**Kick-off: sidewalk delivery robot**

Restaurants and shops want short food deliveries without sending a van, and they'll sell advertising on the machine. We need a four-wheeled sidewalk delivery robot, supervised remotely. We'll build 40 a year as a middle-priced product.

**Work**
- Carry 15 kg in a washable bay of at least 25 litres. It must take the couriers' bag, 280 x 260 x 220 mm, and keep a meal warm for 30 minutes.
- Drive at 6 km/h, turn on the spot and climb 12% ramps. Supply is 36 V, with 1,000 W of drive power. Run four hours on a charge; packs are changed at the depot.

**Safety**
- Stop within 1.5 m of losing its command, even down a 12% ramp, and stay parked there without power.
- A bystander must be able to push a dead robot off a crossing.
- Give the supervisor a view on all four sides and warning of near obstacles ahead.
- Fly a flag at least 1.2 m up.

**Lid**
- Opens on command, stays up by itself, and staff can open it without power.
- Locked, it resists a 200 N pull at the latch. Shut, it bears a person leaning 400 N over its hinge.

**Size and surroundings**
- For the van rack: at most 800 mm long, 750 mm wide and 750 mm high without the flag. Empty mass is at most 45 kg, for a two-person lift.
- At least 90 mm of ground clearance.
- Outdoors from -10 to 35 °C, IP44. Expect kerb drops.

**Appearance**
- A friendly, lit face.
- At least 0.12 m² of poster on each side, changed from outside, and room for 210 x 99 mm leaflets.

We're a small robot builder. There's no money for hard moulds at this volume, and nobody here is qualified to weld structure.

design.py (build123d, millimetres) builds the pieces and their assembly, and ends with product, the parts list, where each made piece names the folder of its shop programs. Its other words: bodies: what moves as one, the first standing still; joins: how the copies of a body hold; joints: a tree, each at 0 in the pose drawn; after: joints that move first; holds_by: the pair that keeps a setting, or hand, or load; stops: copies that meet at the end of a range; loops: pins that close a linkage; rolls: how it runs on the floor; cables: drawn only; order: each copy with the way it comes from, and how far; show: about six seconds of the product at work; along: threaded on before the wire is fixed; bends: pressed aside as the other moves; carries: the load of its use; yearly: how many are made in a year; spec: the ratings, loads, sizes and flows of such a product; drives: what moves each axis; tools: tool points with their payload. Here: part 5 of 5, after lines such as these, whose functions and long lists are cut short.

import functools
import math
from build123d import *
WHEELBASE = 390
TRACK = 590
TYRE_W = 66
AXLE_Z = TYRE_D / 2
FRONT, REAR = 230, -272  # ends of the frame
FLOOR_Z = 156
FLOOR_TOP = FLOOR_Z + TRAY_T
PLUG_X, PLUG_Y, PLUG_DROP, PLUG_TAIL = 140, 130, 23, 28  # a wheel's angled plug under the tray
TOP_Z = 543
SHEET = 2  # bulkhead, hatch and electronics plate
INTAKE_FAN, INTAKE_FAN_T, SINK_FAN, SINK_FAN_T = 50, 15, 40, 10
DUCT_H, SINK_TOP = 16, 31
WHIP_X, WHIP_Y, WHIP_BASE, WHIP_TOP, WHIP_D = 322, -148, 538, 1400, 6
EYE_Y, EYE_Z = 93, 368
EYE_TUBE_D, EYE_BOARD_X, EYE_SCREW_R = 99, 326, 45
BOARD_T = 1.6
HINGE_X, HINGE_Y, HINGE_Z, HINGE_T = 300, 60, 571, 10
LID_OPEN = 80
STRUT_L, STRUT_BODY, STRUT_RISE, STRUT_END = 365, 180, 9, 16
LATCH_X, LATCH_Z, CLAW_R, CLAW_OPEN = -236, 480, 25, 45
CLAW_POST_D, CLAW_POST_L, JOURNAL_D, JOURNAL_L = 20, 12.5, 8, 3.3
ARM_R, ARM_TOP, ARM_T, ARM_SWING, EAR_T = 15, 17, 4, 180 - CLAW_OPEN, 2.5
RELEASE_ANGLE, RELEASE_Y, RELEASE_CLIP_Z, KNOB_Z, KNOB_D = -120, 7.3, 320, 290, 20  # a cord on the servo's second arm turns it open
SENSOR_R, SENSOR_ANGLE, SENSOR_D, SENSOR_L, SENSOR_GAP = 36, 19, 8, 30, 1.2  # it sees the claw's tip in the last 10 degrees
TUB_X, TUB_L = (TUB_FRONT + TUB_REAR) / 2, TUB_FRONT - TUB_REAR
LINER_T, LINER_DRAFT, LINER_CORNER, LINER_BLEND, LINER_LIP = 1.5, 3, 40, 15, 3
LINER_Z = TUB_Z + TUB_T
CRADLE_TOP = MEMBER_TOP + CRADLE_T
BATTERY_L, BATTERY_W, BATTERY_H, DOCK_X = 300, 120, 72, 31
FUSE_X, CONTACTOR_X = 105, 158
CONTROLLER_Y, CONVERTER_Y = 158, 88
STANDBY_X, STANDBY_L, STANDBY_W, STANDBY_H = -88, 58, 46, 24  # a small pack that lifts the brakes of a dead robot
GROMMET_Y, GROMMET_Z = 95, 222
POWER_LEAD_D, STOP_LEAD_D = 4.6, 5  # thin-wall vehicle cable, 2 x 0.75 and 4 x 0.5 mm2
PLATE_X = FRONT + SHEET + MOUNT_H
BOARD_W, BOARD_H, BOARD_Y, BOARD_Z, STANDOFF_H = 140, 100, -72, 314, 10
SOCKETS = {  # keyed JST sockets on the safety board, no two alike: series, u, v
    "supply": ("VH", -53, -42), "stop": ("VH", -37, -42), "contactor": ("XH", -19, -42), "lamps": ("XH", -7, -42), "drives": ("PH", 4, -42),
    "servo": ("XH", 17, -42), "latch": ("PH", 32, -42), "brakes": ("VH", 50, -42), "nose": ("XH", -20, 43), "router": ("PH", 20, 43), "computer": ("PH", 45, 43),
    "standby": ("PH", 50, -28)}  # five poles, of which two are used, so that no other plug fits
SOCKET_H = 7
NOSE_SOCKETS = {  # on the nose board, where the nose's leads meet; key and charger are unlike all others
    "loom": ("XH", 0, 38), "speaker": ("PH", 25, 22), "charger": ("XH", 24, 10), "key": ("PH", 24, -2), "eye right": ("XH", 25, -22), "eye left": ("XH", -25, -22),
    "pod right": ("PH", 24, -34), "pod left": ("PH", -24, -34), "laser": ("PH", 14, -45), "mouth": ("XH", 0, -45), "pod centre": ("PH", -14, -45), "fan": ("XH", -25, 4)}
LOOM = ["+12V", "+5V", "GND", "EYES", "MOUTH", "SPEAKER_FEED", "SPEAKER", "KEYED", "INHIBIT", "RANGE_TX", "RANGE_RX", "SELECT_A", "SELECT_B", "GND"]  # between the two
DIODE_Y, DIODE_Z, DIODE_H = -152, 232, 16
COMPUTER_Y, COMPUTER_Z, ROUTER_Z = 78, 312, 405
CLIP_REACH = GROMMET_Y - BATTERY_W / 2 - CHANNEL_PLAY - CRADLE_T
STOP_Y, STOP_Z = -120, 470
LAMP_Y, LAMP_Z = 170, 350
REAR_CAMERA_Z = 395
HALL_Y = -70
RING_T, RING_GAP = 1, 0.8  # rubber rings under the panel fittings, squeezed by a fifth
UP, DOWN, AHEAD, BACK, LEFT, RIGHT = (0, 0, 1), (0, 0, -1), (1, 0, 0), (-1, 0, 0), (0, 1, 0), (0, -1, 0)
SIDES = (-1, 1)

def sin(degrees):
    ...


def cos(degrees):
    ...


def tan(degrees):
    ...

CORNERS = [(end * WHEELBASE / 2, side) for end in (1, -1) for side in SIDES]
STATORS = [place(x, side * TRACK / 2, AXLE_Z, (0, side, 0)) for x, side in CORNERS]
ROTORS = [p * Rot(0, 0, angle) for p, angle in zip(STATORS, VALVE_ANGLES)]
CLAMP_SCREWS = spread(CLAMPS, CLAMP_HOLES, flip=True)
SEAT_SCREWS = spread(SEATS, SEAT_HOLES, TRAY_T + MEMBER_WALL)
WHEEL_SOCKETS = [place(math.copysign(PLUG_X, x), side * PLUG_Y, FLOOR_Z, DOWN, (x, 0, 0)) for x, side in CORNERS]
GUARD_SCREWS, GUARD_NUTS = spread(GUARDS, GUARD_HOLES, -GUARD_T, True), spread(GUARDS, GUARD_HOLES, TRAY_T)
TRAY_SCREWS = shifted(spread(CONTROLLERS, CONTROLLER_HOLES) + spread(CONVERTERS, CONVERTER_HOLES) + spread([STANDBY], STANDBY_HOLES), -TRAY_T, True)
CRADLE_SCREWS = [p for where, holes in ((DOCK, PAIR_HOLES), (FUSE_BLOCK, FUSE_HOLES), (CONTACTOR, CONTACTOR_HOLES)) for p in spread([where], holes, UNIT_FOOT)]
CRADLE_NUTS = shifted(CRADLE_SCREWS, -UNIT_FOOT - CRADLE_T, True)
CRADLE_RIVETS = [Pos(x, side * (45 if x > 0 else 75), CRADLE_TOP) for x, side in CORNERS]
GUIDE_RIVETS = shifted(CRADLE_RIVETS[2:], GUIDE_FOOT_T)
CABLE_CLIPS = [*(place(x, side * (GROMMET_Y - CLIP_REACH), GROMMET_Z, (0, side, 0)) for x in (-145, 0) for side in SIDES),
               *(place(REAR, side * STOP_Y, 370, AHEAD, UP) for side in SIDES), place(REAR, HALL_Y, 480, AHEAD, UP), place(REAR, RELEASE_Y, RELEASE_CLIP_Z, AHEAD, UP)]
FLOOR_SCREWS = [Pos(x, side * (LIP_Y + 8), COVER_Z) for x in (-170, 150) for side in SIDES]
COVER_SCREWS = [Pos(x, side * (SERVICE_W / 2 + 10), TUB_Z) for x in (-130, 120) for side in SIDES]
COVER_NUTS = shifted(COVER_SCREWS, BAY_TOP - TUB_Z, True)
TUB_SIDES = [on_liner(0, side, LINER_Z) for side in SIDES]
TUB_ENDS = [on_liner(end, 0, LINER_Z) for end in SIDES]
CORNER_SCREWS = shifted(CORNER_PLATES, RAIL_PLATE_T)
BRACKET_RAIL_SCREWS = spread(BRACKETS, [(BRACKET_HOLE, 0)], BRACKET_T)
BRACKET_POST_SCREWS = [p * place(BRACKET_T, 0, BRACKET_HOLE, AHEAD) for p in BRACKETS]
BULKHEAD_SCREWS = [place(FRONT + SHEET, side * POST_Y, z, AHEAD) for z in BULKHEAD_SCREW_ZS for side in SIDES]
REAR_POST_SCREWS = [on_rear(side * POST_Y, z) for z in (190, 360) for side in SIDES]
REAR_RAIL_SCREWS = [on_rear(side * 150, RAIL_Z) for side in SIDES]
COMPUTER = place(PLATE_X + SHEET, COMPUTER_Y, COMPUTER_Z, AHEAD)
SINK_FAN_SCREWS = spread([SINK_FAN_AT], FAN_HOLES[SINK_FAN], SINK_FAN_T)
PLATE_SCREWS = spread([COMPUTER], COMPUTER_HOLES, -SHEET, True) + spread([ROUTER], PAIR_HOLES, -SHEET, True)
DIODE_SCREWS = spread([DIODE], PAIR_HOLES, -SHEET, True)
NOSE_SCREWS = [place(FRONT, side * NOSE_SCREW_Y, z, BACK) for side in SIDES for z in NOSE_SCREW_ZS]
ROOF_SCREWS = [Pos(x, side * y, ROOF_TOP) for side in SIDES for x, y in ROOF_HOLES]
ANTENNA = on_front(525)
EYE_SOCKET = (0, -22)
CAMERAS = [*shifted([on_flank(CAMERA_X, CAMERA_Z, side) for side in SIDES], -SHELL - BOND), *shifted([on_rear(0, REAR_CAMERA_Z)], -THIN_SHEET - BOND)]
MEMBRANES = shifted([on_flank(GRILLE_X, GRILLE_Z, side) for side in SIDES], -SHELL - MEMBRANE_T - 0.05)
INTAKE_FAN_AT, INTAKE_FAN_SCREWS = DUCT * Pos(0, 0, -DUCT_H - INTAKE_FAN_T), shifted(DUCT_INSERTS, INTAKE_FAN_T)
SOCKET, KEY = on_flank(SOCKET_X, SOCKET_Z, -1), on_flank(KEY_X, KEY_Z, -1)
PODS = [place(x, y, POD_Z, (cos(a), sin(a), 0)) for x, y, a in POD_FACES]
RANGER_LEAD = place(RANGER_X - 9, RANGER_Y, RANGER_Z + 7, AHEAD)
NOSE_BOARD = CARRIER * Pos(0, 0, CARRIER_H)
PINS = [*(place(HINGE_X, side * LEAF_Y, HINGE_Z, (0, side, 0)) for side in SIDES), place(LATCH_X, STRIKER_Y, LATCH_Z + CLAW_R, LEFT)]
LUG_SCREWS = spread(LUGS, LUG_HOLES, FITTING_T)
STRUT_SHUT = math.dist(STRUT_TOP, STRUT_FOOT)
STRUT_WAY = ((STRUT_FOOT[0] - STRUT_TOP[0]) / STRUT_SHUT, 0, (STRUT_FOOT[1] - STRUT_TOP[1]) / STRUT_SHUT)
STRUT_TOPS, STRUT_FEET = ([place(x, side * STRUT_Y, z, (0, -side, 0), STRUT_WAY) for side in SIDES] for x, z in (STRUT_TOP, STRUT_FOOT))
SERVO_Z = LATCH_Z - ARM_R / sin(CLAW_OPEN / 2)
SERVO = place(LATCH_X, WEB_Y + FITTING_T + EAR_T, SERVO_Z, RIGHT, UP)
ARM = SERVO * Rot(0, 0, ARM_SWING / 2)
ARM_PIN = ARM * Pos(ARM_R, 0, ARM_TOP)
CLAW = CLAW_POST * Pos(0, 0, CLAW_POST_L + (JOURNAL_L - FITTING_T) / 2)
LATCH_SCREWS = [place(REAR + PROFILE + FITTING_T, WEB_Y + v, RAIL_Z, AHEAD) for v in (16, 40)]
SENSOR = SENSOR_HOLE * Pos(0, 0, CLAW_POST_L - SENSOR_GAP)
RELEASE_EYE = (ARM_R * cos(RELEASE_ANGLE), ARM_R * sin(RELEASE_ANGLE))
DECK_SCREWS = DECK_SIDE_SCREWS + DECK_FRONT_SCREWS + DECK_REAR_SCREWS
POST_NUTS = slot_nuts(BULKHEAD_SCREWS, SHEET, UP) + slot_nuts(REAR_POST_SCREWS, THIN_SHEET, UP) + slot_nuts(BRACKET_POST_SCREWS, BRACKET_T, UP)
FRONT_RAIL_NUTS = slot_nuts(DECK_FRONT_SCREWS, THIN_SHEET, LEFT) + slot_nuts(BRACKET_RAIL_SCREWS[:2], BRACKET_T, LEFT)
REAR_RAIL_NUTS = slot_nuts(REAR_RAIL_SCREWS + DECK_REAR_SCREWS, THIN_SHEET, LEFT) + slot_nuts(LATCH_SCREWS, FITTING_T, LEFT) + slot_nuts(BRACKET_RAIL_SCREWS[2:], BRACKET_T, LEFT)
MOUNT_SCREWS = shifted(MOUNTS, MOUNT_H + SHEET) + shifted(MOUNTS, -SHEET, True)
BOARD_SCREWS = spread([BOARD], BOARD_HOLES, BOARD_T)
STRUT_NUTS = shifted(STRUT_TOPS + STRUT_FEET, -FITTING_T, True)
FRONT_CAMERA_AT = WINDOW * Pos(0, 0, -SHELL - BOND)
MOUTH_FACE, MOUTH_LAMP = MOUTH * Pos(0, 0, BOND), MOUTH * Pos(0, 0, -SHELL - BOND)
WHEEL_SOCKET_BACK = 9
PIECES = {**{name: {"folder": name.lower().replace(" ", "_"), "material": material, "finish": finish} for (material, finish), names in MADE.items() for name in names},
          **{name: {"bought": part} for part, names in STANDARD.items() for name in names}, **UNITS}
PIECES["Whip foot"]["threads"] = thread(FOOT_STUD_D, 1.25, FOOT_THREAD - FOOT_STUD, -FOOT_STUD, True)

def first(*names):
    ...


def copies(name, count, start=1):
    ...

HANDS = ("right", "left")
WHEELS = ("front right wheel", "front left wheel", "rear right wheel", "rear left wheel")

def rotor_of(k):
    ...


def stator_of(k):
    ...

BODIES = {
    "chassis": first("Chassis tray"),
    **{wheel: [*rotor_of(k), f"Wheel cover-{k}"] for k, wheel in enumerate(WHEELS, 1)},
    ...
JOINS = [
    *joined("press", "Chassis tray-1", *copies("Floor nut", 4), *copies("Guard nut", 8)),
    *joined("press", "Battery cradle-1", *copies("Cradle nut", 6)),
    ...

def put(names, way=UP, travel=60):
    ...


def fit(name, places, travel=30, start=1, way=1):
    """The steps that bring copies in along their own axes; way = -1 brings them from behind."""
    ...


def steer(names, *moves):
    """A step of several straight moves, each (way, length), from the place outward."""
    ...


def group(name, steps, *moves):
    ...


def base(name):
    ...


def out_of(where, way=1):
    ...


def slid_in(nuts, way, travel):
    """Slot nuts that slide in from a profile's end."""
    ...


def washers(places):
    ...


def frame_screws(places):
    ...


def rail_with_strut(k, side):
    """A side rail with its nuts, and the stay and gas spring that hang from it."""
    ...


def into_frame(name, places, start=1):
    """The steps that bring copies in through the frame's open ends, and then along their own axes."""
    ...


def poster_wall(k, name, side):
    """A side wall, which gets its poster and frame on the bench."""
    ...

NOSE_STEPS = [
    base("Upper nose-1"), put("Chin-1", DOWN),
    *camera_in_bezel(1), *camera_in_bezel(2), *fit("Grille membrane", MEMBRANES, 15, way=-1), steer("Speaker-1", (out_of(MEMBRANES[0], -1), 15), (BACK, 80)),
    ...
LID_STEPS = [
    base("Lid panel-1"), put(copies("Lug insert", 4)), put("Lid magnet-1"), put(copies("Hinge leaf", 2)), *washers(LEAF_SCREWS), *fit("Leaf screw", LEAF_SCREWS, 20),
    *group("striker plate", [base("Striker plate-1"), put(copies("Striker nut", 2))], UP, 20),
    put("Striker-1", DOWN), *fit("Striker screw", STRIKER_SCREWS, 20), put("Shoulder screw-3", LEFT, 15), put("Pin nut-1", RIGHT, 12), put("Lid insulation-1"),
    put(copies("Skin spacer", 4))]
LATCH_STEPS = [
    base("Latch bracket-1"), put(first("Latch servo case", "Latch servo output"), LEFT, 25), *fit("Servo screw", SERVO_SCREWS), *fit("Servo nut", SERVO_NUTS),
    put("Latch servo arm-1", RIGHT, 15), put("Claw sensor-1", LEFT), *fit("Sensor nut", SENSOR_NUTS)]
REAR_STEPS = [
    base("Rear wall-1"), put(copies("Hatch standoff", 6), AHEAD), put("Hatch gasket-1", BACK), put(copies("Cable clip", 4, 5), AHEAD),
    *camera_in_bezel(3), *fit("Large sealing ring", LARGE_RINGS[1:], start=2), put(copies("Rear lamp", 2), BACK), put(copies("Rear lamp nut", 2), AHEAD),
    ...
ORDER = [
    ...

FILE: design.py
    *(step for k in range(1, 5) for step in group(f"seat {k}", [base(f"Axle seat-{k}"), put(copies("Seat dowel", 2, 2 * k - 1))], DOWN, 60)), *fit("Seat screw", SEAT_SCREWS, 40),
    put([*copies("Motor controller", 2), *first("Converter 12 V", "Converter 5 V", "Standby pack")], UP, 380), *fit("Tray screw", TRAY_SCREWS),
    put("Cradle rest-1"), *group("cradle", [base("Battery cradle-1"), *fit("Cradle nut", CRADLE_NUTS), *fit("Cable clip", CABLE_CLIPS[:4])], UP, 380),
    *fit("Cradle rivet", CRADLE_RIVETS[:2]), put("Battery guide-1", UP, 380), *fit("Guide rivet", GUIDE_RIVETS),
    *group("floor", [base("Cargo floor-1"), *fit("Cover nut", COVER_NUTS)], UP, 300), *fit("Floor screw", FLOOR_SCREWS),
    put(first("Battery dock", "Fuse block", "Contactor"), UP, 380), *fit("Cradle screw", CRADLE_SCREWS, 60),  # through the floor's window, as in service
    slid_in(POST_NUTS, UP, 360), *rail_with_strut(1, -1), *rail_with_strut(2, 1), put(copies("Rail plate", 4)), *fit("Corner screw", CORNER_SCREWS, 40),
    put(copies("Corner bracket", 4)), *into_frame("Bracket screw", BRACKET_POST_SCREWS, 5),  # the cross rails are laid on these
    *group("front rail", [base("Cross rail-1"), slid_in(FRONT_RAIL_NUTS, LEFT, 430)], UP, 30),
    *group("rear rail", [base("Cross rail-2"), slid_in(REAR_RAIL_NUTS, LEFT, 430), *group("latch", LATCH_STEPS, AHEAD, 40), *fit("Latch screw", LATCH_SCREWS, 15)], UP, 160),

    *into_frame("Bracket screw", BRACKET_RAIL_SCREWS),
    *group("deck", [base("Deck-1"), put(copies("Lid buffer", 2)), put("Striker curb-1"), put("Striker seal-1"), put("Lid switch-1", DOWN)], UP, 55),
    *frame_screws(DECK_SCREWS),
    *(step for k, side in enumerate(SIDES, 1) for step in (put(f"Inner strut wiper-{k}", (0, -side, 0), 40), put(f"Outer strut wiper-{k}", (0, side, 0), 40))),
    put("Rim seal-1"),
    *group("electronics", [
        base("Electronics plate-1"), put(copies("Standoff", 4), BACK), put(first("Computer", "Router", "Safety board"), AHEAD), *fit("Plate screw", PLATE_SCREWS),
        put(first("Sink fan frame", "Sink fan rotor"), AHEAD), *fit("Sink fan screw", SINK_FAN_SCREWS),
        *fit("Board screw", BOARD_SCREWS), put(copies("Rubber mount", 4), BACK), *fit("Mount screw", MOUNT_SCREWS[:4]), put("Bulkhead-1", BACK, 110),
        *fit("Mount screw", MOUNT_SCREWS[4:], start=5), put(copies("Grommet", 2), AHEAD, 10), put("Charge diode-1", AHEAD), *fit("Diode screw", DIODE_SCREWS)],
        (UP, 3), (AHEAD, 110)),
    *frame_screws(BULKHEAD_SCREWS),
    *poster_wall(1, "Right wall-1", -1), *poster_wall(2, "Left wall-1", 1),
    {"put": [*copies("Corner seal", 4), "Roof seal-1"], "in_place": "poured"},  # gunned in as a paste
    put("Nip guard-1"),
    *(step for k, side in enumerate(SIDES, 1) for step in group(f"hinge {k}", [base(f"Gooseneck-{k}"), put(f"Hinge bush-{k}", (0, -side, 0))], UP, 50)),
    steer(copies("Hinge leg screw", 2), (DOWN, 20), (AHEAD, 90)),
    *(steer(names, (DOWN, 40), (BACK, 60), (UP, 130)) for names in (copies("Rail plate", 2, 5), copies("Hinge screw", 2))),
    put(copies("Flank gasket", 2), AHEAD), steer("Sill gasket-1", (UP, 5), (AHEAD, 90)),
    *group("nose", NOSE_STEPS, AHEAD, 110),
    *fit("Nose screw", NOSE_SCREWS, 520), *fit("Roof screw", ROOF_SCREWS, 60), put("Cover tape-1", UP, 330), put("Floor cover-1", UP, 330), *fit("Cover screw", COVER_SCREWS, 330),
    *group("tub", [base("Tub liner-1"), put("Tub floor-1", DOWN), *fit("Tub side", TUB_SIDES, 40), *fit("Tub end", TUB_ENDS, 40), put(copies("Tub grip", 2), UP, 80),
                   put("Lid seal-1")], UP, 330),
    *group("lid panel", LID_STEPS, UP, 80), *fit("Shoulder screw", PINS[:2], 28),  # the struts are clipped on with the lid raised
    put("Strut lug-1", RIGHT, 40), put("Strut lug-2", LEFT, 40), *washers(LUG_SCREWS), *fit("Lug screw", LUG_SCREWS), *fit("Stud nut", STRUT_NUTS[:2]),
    put("Lid skin-1"), put("Leaflet tray-1"),
    steer("Claw post-1", (RIGHT, 2), (BACK, 70)), steer("Latch claw-1", (RIGHT, JOURNAL_L + 0.3), (BACK, 70)),
    steer("Claw washer-1", (RIGHT, 2), (BACK, 70)), steer("Claw screw-1", (RIGHT, 35), (BACK, 70)), steer("Arm pin-1", (RIGHT, 16), (BACK, 70)), steer("Pin nut-2", (LEFT, 12), (BACK, 70)),
    put("Release knob-1", BACK),
    *(put([*stator_of(k), *rotor_of(k)], out_of(STATORS[k - 1]), 70) for k in range(1, 5)),
    put(copies("Clamp plate", 4), DOWN), *fit("Clamp screw", CLAMP_SCREWS), *fit("Wheel cover", ROTORS),
    *fit("Wheel plug", WHEEL_SOCKETS), put(copies("Cable guard", 4), DOWN), *fit("Guard screw", GUARD_SCREWS),
    *group("whip", [base("Whip foot-1"), put(first("Whip", "Pennant"))], UP, 60),
    put("Battery-1", BACK, 320),  # once the rear wall, standing behind the robot, is wired
    *group("rear wall", REAR_STEPS, BACK, 60), *frame_screws(REAR_POST_SCREWS + REAR_RAIL_SCREWS)]


# ---------------------------------------------------------------- harness


def cable(d, colour, *corners, cores=2):
    """A cable through corners, each rounded to a little over three diameters."""
    points = [Vector(p) for p in corners]
    ways = [(b - a).normalized() for a, b in zip(points, points[1:])]
    stops = [(points[0], ways[0])]
    for p, a, b in zip(points[1:], ways, ways[1:]):
        back = 3.3 * d * tan(a.get_angle(b) / 2)
        stops += [(p - a * back, a), (p + b * back, b)]
    stops.append((points[-1], ways[-1]))
    return {"d": d, "cores": cores, "finish": f"{colour} rubber", "through": [["chassis", [round(v, 1) for v in p], [round(v, 3) for v in way]] for p, way in stops]}


def lane(k, x, side=-1):
    """A point on the k-th cable's way along the battery bay and through a grommet; eight lie round the ninth."""
    r = 5.5 if k < 8 else 0
    return x, side * GROMMET_Y + r * cos(45 * k), GROMMET_Z + r * sin(45 * k)


def behind(where, *depths):
    return [tuple((where * Pos(0, 0, -depth)).position) for depth in depths]


def run(x, *corners):
    """Corners (y, z) of a lead that runs across the nose at x."""
    return [(x, y, z) for y, z in corners]


def plug(name, x, aside=0):
    """The last corner and the end of a lead that comes to a socket of the safety board."""
    _, u, v = SOCKETS[name]
    return [(at, BOARD_Y + u + aside, BOARD_Z + v) for at in (x, PLATE_X + STANDOFF_H + BOARD_T + SOCKET_H)]


def nose_plug(name, reach=15):
    """The same at the nose board."""
    _, u, v = NOSE_SOCKETS[name]
    return behind(NOSE_BOARD * Pos(u, v, BOARD_T + SOCKET_H), -reach, 0)


def port(u, row, x):
    """The same at one of the computer's two rows of sockets."""
    return (x, COMPUTER_Y + u, COMPUTER_Z + 32 * row), (PLATE_X + SHEET + 24, COMPUTER_Y + u, COMPUTER_Z + 32 * row)


def to_board(k, name, x, *start, d=3, cores=2, side=-1, aside=0):
    """A lead from the chassis that joins a loom at the x of its last corner."""
    return cable(d, "grey", *start, lane(k, start[-1][0], side), lane(k, x, side), *plug(name, x, aside), cores=cores)


SOCKET_TOP = FLOOR_Z - RING_GAP + WHEEL_SOCKET_BACK


def motor_cables(x, side):
    """From a wheel's axle to its plug, and from the socket to the controller."""
    end, tail = math.copysign(1, x), FLOOR_Z - PLUG_DROP
    outside = [(WHEELBASE / 2, TRACK / 2 - 9, AXLE_Z), (WHEELBASE / 2, 178, AXLE_Z), (WHEELBASE / 2, PLUG_Y, tail), (PLUG_X + PLUG_TAIL, PLUG_Y, tail)]
    inside = [(PLUG_X, PLUG_Y, SOCKET_TOP), (PLUG_X, PLUG_Y, 188), (75, PLUG_Y, 188)]
    return [cable(6.5, "black", *((end * u, side * v, z) for u, v, z in corners), cores=cores) for corners, cores in ((outside, 10), (inside, 8))]


def pod_lead(k, name, side):
    return cable(3, "grey", *behind(PODS[k], 6, 46), (268, side * 150, 212), (310, side * 128, 245), (316, side * 24, 300), *nose_plug(name), cores=4)


def eye_lead(name, side):
    return cable(3, "grey", *((EYE_BOARD_X - BOARD_T - out, side * EYE_Y, EYE_Z + EYE_SOCKET[1]) for out in (6, 18)), *nose_plug(name, 23))


def from_freewheel(ahead, aside):
    """The start of one of the freewheel button's three leads, down through its clip."""
    return [(REAR + CLIP_REACH + ahead, aside - STOP_Y, z) for z in (STOP_Z - 10, 310)]


ROUTER_TOP, DIODE_TOP, SWITCH_BACK = PLATE_X + SHEET + 25, FRONT + SHEET + DIODE_H, REAR + RING_GAP + 34
CORD_EYE = (ARM * Pos(*RELEASE_EYE)).position
CABLES = [
    # in the chassis
    *(lead for x, side in CORNERS for lead in motor_cables(x, side)),
    cable(5, "red", (DOCK_X + 22, -15, 192), (FUSE_X - 25, -15, 192), cores=1),
    cable(5, "black", (DOCK_X + 22, 15, 192), (FUSE_X - 25, 15, 192), cores=1),
    cable(5, "red", (96, -48, 197), (96, -72, 197), (-205, -72, 197), (-205, -140, 202), (SWITCH_BACK, -140, 202), cores=1),
    cable(5, "red", (SWITCH_BACK, -160, 228), (-205, -160, 228), (-175, -80, 207), (120, -80, 207), (120, -48, 198), cores=1),
    cable(5, "red", (FUSE_X + 25, 0, 195), (CONTACTOR_X - 18, 0, 195), cores=1),
    *(cable(4, "red", (160, side * 28, 204), (160, side * 182, 204), (120, side * 182, 178), (75, side * 182, 178), cores=1) for side in SIDES),
    *(cable(4, "black", (108, side * 48, 186), (108, side * 80, 186), (108, side * 160, 168), (75, side * 160, 168), cores=1) for side in SIDES),
    *(cable(4, "grey", (86, side * 48, 185), (86, side * 80, 185), (62, side * 80, 170), (37, side * 80, 170)) for side in SIDES),
    cable(3, "grey", (64, -122, 194), (64, -122, 242), (64, 122, 242), (64, 122, 194), cores=4),
    cable(4, "black", (DIODE_TOP, DIODE_Y + 14, DIODE_Z + 8), (268, DIODE_Y + 14, DIODE_Z + 8), lane(3.1, 268), lane(3.1, 160), (130, -104, 243), (105, -18, 240), (105, -18, CRADLE_TOP + 24)),
    to_board(5, "supply", 293, (37, -99, 172), (58, -99, 172), d=POWER_LEAD_D),
    to_board(2, "stop", 283, (-240, STOP_Y, STOP_Z - 19), (-240, STOP_Y, 300), (-240, lane(2, 0)[1], 265), d=STOP_LEAD_D, cores=4),
    to_board(7, "contactor", 291, (CONTACTOR_X + 18, -15, 212), (195, -15, 212), cores=4),
    to_board(4, "lamps", 287, (-238, -LAMP_Y, LAMP_Z - 10), (-238, -LAMP_Y, 305), (-250, lane(4, 0)[1], 270)),
    cable(3, "grey", *((-263, side * LAMP_Y, z) for side, z in ((1, LAMP_Z - 11), (1, 300), (-1, 300), (-1, LAMP_Z - 11)))),
    cable(3, "grey", (64, -142, 194), (64, -142, 208), (110, -GROMMET_Y, 208), lane(6, 150), lane(6, 295), *plug("drives", 295), cores=4),
    to_board(4, "brakes", 283, *from_freewheel(-5, 0), (-248, lane(4, 0, 1)[1], 265), d=POWER_LEAD_D, side=1),
    cable(POWER_LEAD_D, "grey", *from_freewheel(0, -2.5), (-240, 110, 206), (-125, 110, 206), (STANDBY_X, CONVERTER_Y, 206), (STANDBY_X, CONVERTER_Y, FLOOR_TOP + STANDBY_H)),
    cable(POWER_LEAD_D, "grey", *from_freewheel(0, 2.5), (-240, PLUG_Y, 200), (-PLUG_X - 5.5, PLUG_Y, 200), (-PLUG_X - 5.5, PLUG_Y, SOCKET_TOP)),
    cable(3, "grey", *((end * PLUG_X, PLUG_Y + 5.5, z) for end, z in ((-1, SOCKET_TOP), (-1, 204), (1, 204), (1, SOCKET_TOP)))),
    *(cable(3, "grey", *((end * PLUG_X, side * (PLUG_Y - 5.5), SOCKET_TOP + rise) for side, rise in ((1, 0), (1, 11), (-1, 11), (-1, 0)))) for end in SIDES),
    cable(3, "grey", (-37, -CONVERTER_Y, 168), (-65, -CONVERTER_Y, 168), (-65, CONVERTER_Y - STANDBY_W / 2, 168)),  # charges the standby pack
    to_board(5, "standby", 289, (STANDBY_X + 18, lane(5, 0, 1)[1], FLOOR_TOP + STANDBY_H), side=1),  # reads that pack's voltage
    to_board(1, "servo", 279, (LATCH_X, 38, SERVO_Z - 30.3), (LATCH_X, 38, 390), (-223, 15, 370), (-232, lane(1, 0)[1], 295), cores=3),
    to_board(0, "latch", 283, (LATCH_X, HALL_Y, TOP_Z - 6), (LATCH_X, HALL_Y, 440), (-256, lane(0, 0)[1], 280), cores=3, aside=3),
    to_board(8, "latch", 287, *behind(SENSOR, SENSOR_L, SENSOR_L + 24), (-226, 56, 370), (-248, lane(8, 0)[1], 275), cores=3, aside=-3),
    {"d": 1.5, "finish": "red fabric", "through": [["servo arm", [round(CORD_EYE.X, 1), RELEASE_Y, round(CORD_EYE.Z, 1)], list(DOWN)],  # the latch's release cord
                                                   *(["chassis", [REAR + CLIP_REACH, RELEASE_Y, z], list(DOWN)] for z in (RELEASE_CLIP_Z, KNOB_Z - KNOB_D / 2))]},
    cable(4, "grey", (37, 99, 172), (58, 99, 172), lane(6, 58, 1), lane(6, 292, 1), *port(28, -1, 292)),
    cable(3.5, "black", (REAR + 12, 0, REAR_CAMERA_Z - 16), (REAR + 12, 0, 345), (-236, GROMMET_Y, 285), lane(2, -236, 1), lane(2, 288, 1), *port(8, -1, 288), cores=4),
    cable(4, "blue", (ROUTER_TOP, 22, 385), (289, 22, 385), *port(-12, 1, 289), cores=8),
    cable(3, "black", *port(-30, 1, 286)[::-1], *plug("computer", 286), cores=4),
    cable(2, "black", *(tuple((COMPUTER * Pos(u, 0, z)).position) for u, z in ((SINK_FAN / 2, SINK_TOP + 2), (42, SINK_TOP + 2), (42, 9)))),
    cable(3, "grey", (ROUTER_TOP, -22, 385), (287, -22, 385), *plug("router", 287)),
    # from the nose to the chassis: six plugs, each on a service loop that lets the nose stand 250 ahead
    cable(7, "grey", *nose_plug("loom", 25)[::-1], *run(307, (130, 404), (130, 452), (-92, 452)), *plug("nose", 307), cores=len(LOOM)),
    cable(3.5, "black", *behind(FRONT_CAMERA_AT, 17, 46), *run(300, (-110, 487), (-110, 462), (COMPUTER_Y + 4, 462)), *port(4, 1, 300), cores=4),
    cable(3.5, "black", *behind(CAMERAS[0], 14, 45), *run(290, (-150, 520), (COMPUTER_Y + 18, 520)), *port(18, 1, 290), cores=4),
    cable(3.5, "black", *behind(CAMERAS[1], 14, 45), *run(295, (150, 505), (30, 505), (30, 478), (COMPUTER_Y + 32, 478)), *port(32, 1, 295), cores=4),
    cable(2, "black", *behind(ANTENNA, -0.5, 18), *run(285, (0, 510), (-140, 510), (-140, 425), (-12, 425)), (ROUTER_TOP, -12, 425)),
    cable(4, "black", *behind(SOCKET * Pos(0, 4), 26 - RING_GAP, 62), (255, -174, 455), *run(283, (-174, 455), (DIODE_Y - 14, DIODE_Z)), (DIODE_TOP, DIODE_Y - 14, DIODE_Z)),
    # in the nose
    pod_lead(0, "pod right", -1), pod_lead(2, "pod left", 1), eye_lead("eye right", -1), eye_lead("eye left", 1),
    cable(3, "grey", *behind(PODS[1], 6, 50), (312, 14, 245), *nose_plug("pod centre"), cores=4),
    cable(3, "grey", *behind(RANGER_LEAD, 0, 28), (310, -30, 245), *nose_plug("laser"), cores=4),
    cable(3, "grey", *behind(MOUTH_LAMP, 6, 26), *nose_plug("mouth")),
    cable(3, "grey", *behind(KEY, 26 - RING_GAP, 42), (312, -130, 310), *nose_plug("key")),
    cable(3, "grey", *behind(SOCKET * Pos(0, -4), 26 - RING_GAP, 42), (298, -194, 326), (314, -140, 376), *nose_plug("charger")),
    cable(3, "grey", *behind(INTAKE_FAN_AT, 0, 16), (315, 155, 392), *nose_plug("fan")),
    cable(3, "grey", *behind(MEMBRANES[0], 5.5, 35), (315, -155, 392), *nose_plug("speaker"))]

WHEEL_SPEED = round(math.degrees(6e6 / 3600 / AXLE_Z))  # 6 km/h


def ball(where):
    return [round(v, 3) for v in (where * Pos(0, 0, STRUT_RISE)).position]


product = {
    "name": "Sidewalk delivery robot",
    "yearly": 40,
    "pieces": PIECES,
    "bodies": BODIES,
    "joins": JOINS,
    "joints": [
        *({"name": wheel, "type": "hinge", "on": "chassis", "moves": wheel, "at": list(where.position), "axis": list(LEFT)} for wheel, where in zip(WHEELS, STATORS)),
        {"name": "latch servo", "type": "hinge", "on": "chassis", "moves": "servo arm", "at": list(SERVO.position), "axis": list(LEFT), "range": [0, ARM_SWING]},
        {"name": "latch", "type": "hinge", "on": "chassis", "moves": "claw", "at": list(CLAW.position), "axis": list(RIGHT), "range": [0, CLAW_OPEN]},
        {"name": "lid", "type": "hinge", "on": "chassis", "moves": "lid", "at": [HINGE_X, 0, HINGE_Z], "axis": list(LEFT), "range": [0, LID_OPEN],
         "after": {"latch servo": ARM_SWING}, "holds_by": first("Gas spring tube", "Gas spring rod")},  # both gas springs hold it
        *({"name": f"{hand} strut swing", "type": "hinge", "on": "lid", "moves": f"{hand} strut tube", "at": ball(top), "axis": list(LEFT)}  # ball joints
          for hand, top in zip(HANDS, STRUT_TOPS)),
        *({"name": f"{hand} strut stroke", "type": "slide", "on": f"{hand} strut tube", "moves": f"{hand} strut rod", "at": ball(foot), "axis": list(STRUT_WAY),
           "range": [0, round(STRUT_L - STRUT_SHUT, 1)]} for hand, foot in zip(HANDS, STRUT_FEET))],
    "loops": [*({"between": [f"{hand} strut rod", "chassis"], "at": ball(foot), "axis": list(LEFT)} for hand, foot in zip(HANDS, STRUT_FEET)),
              {"type": "slot", "between": ["claw", "servo arm"], "at": list(ARM_PIN.position), "axis": list(LEFT), "along": [sin(CLAW_OPEN / 2), 0, cos(CLAW_OPEN / 2)]}],
    "bends": [[f"{wiper} strut wiper-{k}", f"Gas spring {part}-{k}"] for wiper in ("Inner", "Outer") for part in ("tube", "rod") for k in (1, 2)],
    "stops": [{"joint": "lid", "at": 0, "between": first("Lid panel", "Lid buffer")},
              *({"joint": "lid", "at": LID_OPEN, "between": [f"Gas spring rod-{k}", f"Gas spring tube-{k}"]} for k in (1, 2))],
    "drives": [*({"joint": wheel, "by": [f"Stator core-{k}", f"Magnet ring-{k}"], "rated": 5, "peak": 15, "speed": WHEEL_SPEED, "brake": True}
                 for k, wheel in enumerate(WHEELS, 1)),
               {"joint": "latch servo", "by": first("Latch servo case", "Latch servo output"), "rated": 0.3, "peak": 0.85, "speed": 300}],
    "rolls": {"along": list(AHEAD), "wheels": [[wheel, f"Tyre-{k}"] for k, wheel in enumerate(WHEELS, 1)]},
    "tools": [{"on": "Tub liner-1", "at": [TUB_X, 0, LINER_Z + LINER_T], "payload_kg": 15}],
    "carries": [{"on": first("Tub liner"), "newtons": 150}],
    # 36 V: battery, 40 A fuse, keyed main switch, fuse block, contactor, two dual controllers (4 x 15 A peak for seconds, held to 40 A in all).
    #   Each wheel motor has one channel; its three phases, five Hall wires and two brake wires share the cable in its axle and its plug under the tray.
    #   The charging socket reaches the battery through the charge diode and a 5 A fuse, ahead of the main switch, so its contacts are dead without a charger.
    # 12 V, 8 A: right converter to the standby pack's charger (0.2 A) and the safety board's "supply", fused at 7 A; from there four brakes (3.3 A to lift,
    #   then held at half voltage by pulses), the contactor's coil (0.25 A), the router (0.33 A), eyes, mouth and rear lamps (0.3 A), the claw sensor,
    #   the intake fan on the nose board (0.12 A) and three regulators (1.2 A at most): 5.5 A.
    #   The leads of the supply, the standby pack and the four brakes together are 0.75 mm2, the stop button's 0.5 mm2, and a branch to one or two brakes 0.25 mm2.
    #   The brakes and the contactor's coil hang on one contact of the stop button and on two transistors in series; without current the wheels are braked.
    #   The brakes' lead passes the freewheel button. While that is held, both poles change over to the standby pack, so a stopped or dead robot can be pushed.
    #   The board reads that pack's voltage over a lead of its own and takes no start command while it is low.
    #   A latch on the board switches one of these and the controllers' enable inputs. The button's other contact, the key switch, the charger's inhibit pin
    #   and the watchdog (90 ms at most) each clear it, and only a new start command sets it. The contactor's mirror contact and both stop loops are read back.
    # 5 V, 2 A: the safety board's logic regulator for its controller, the lid switch, the key switch and the speaker: 0.25 A.
    # 5 V, 0.5 A: the nose board's regulator for three ultrasonic pods and the laser ranger (0.2 A), which it switches in turn to one serial line of its loom.
    # 5 V, 3 A: the safety board's second regulator, for the latch servo alone (2 A stalled).
    # 5 V, 10 A: left converter to the computer, which feeds its fan and, over USB, four cameras. It talks to the router over Ethernet and to the safety board
    #   over a serial lead; the board commands the right controller over RS-485, and that one passes bus and enable on to the left.
    "cables": CABLES,
    "order": ORDER,
    "show": [{"move": {"roll": 500}, "seconds": 1.8}, {"move": {"latch servo": ARM_SWING}, "light": True, "seconds": 0.5}, {"move": {"lid": LID_OPEN}, "seconds": 1.4},
             {"move": {"lid": 0}, "seconds": 1.2}, {"move": {"latch servo": 0}, "seconds": 0.5}, {"move": {"roll": 0}, "seconds": 1.6}],
    "spec": {"size": [None, TRACK + TYRE_W, WHIP_TOP], "grams": 35000,
             "volts": 36, "watts": 1000, "ip": 44,
             "loads": [{"on": "Striker-1", "newtons": 200, "way": list(UP)}]}}  # a pull on the locked lid
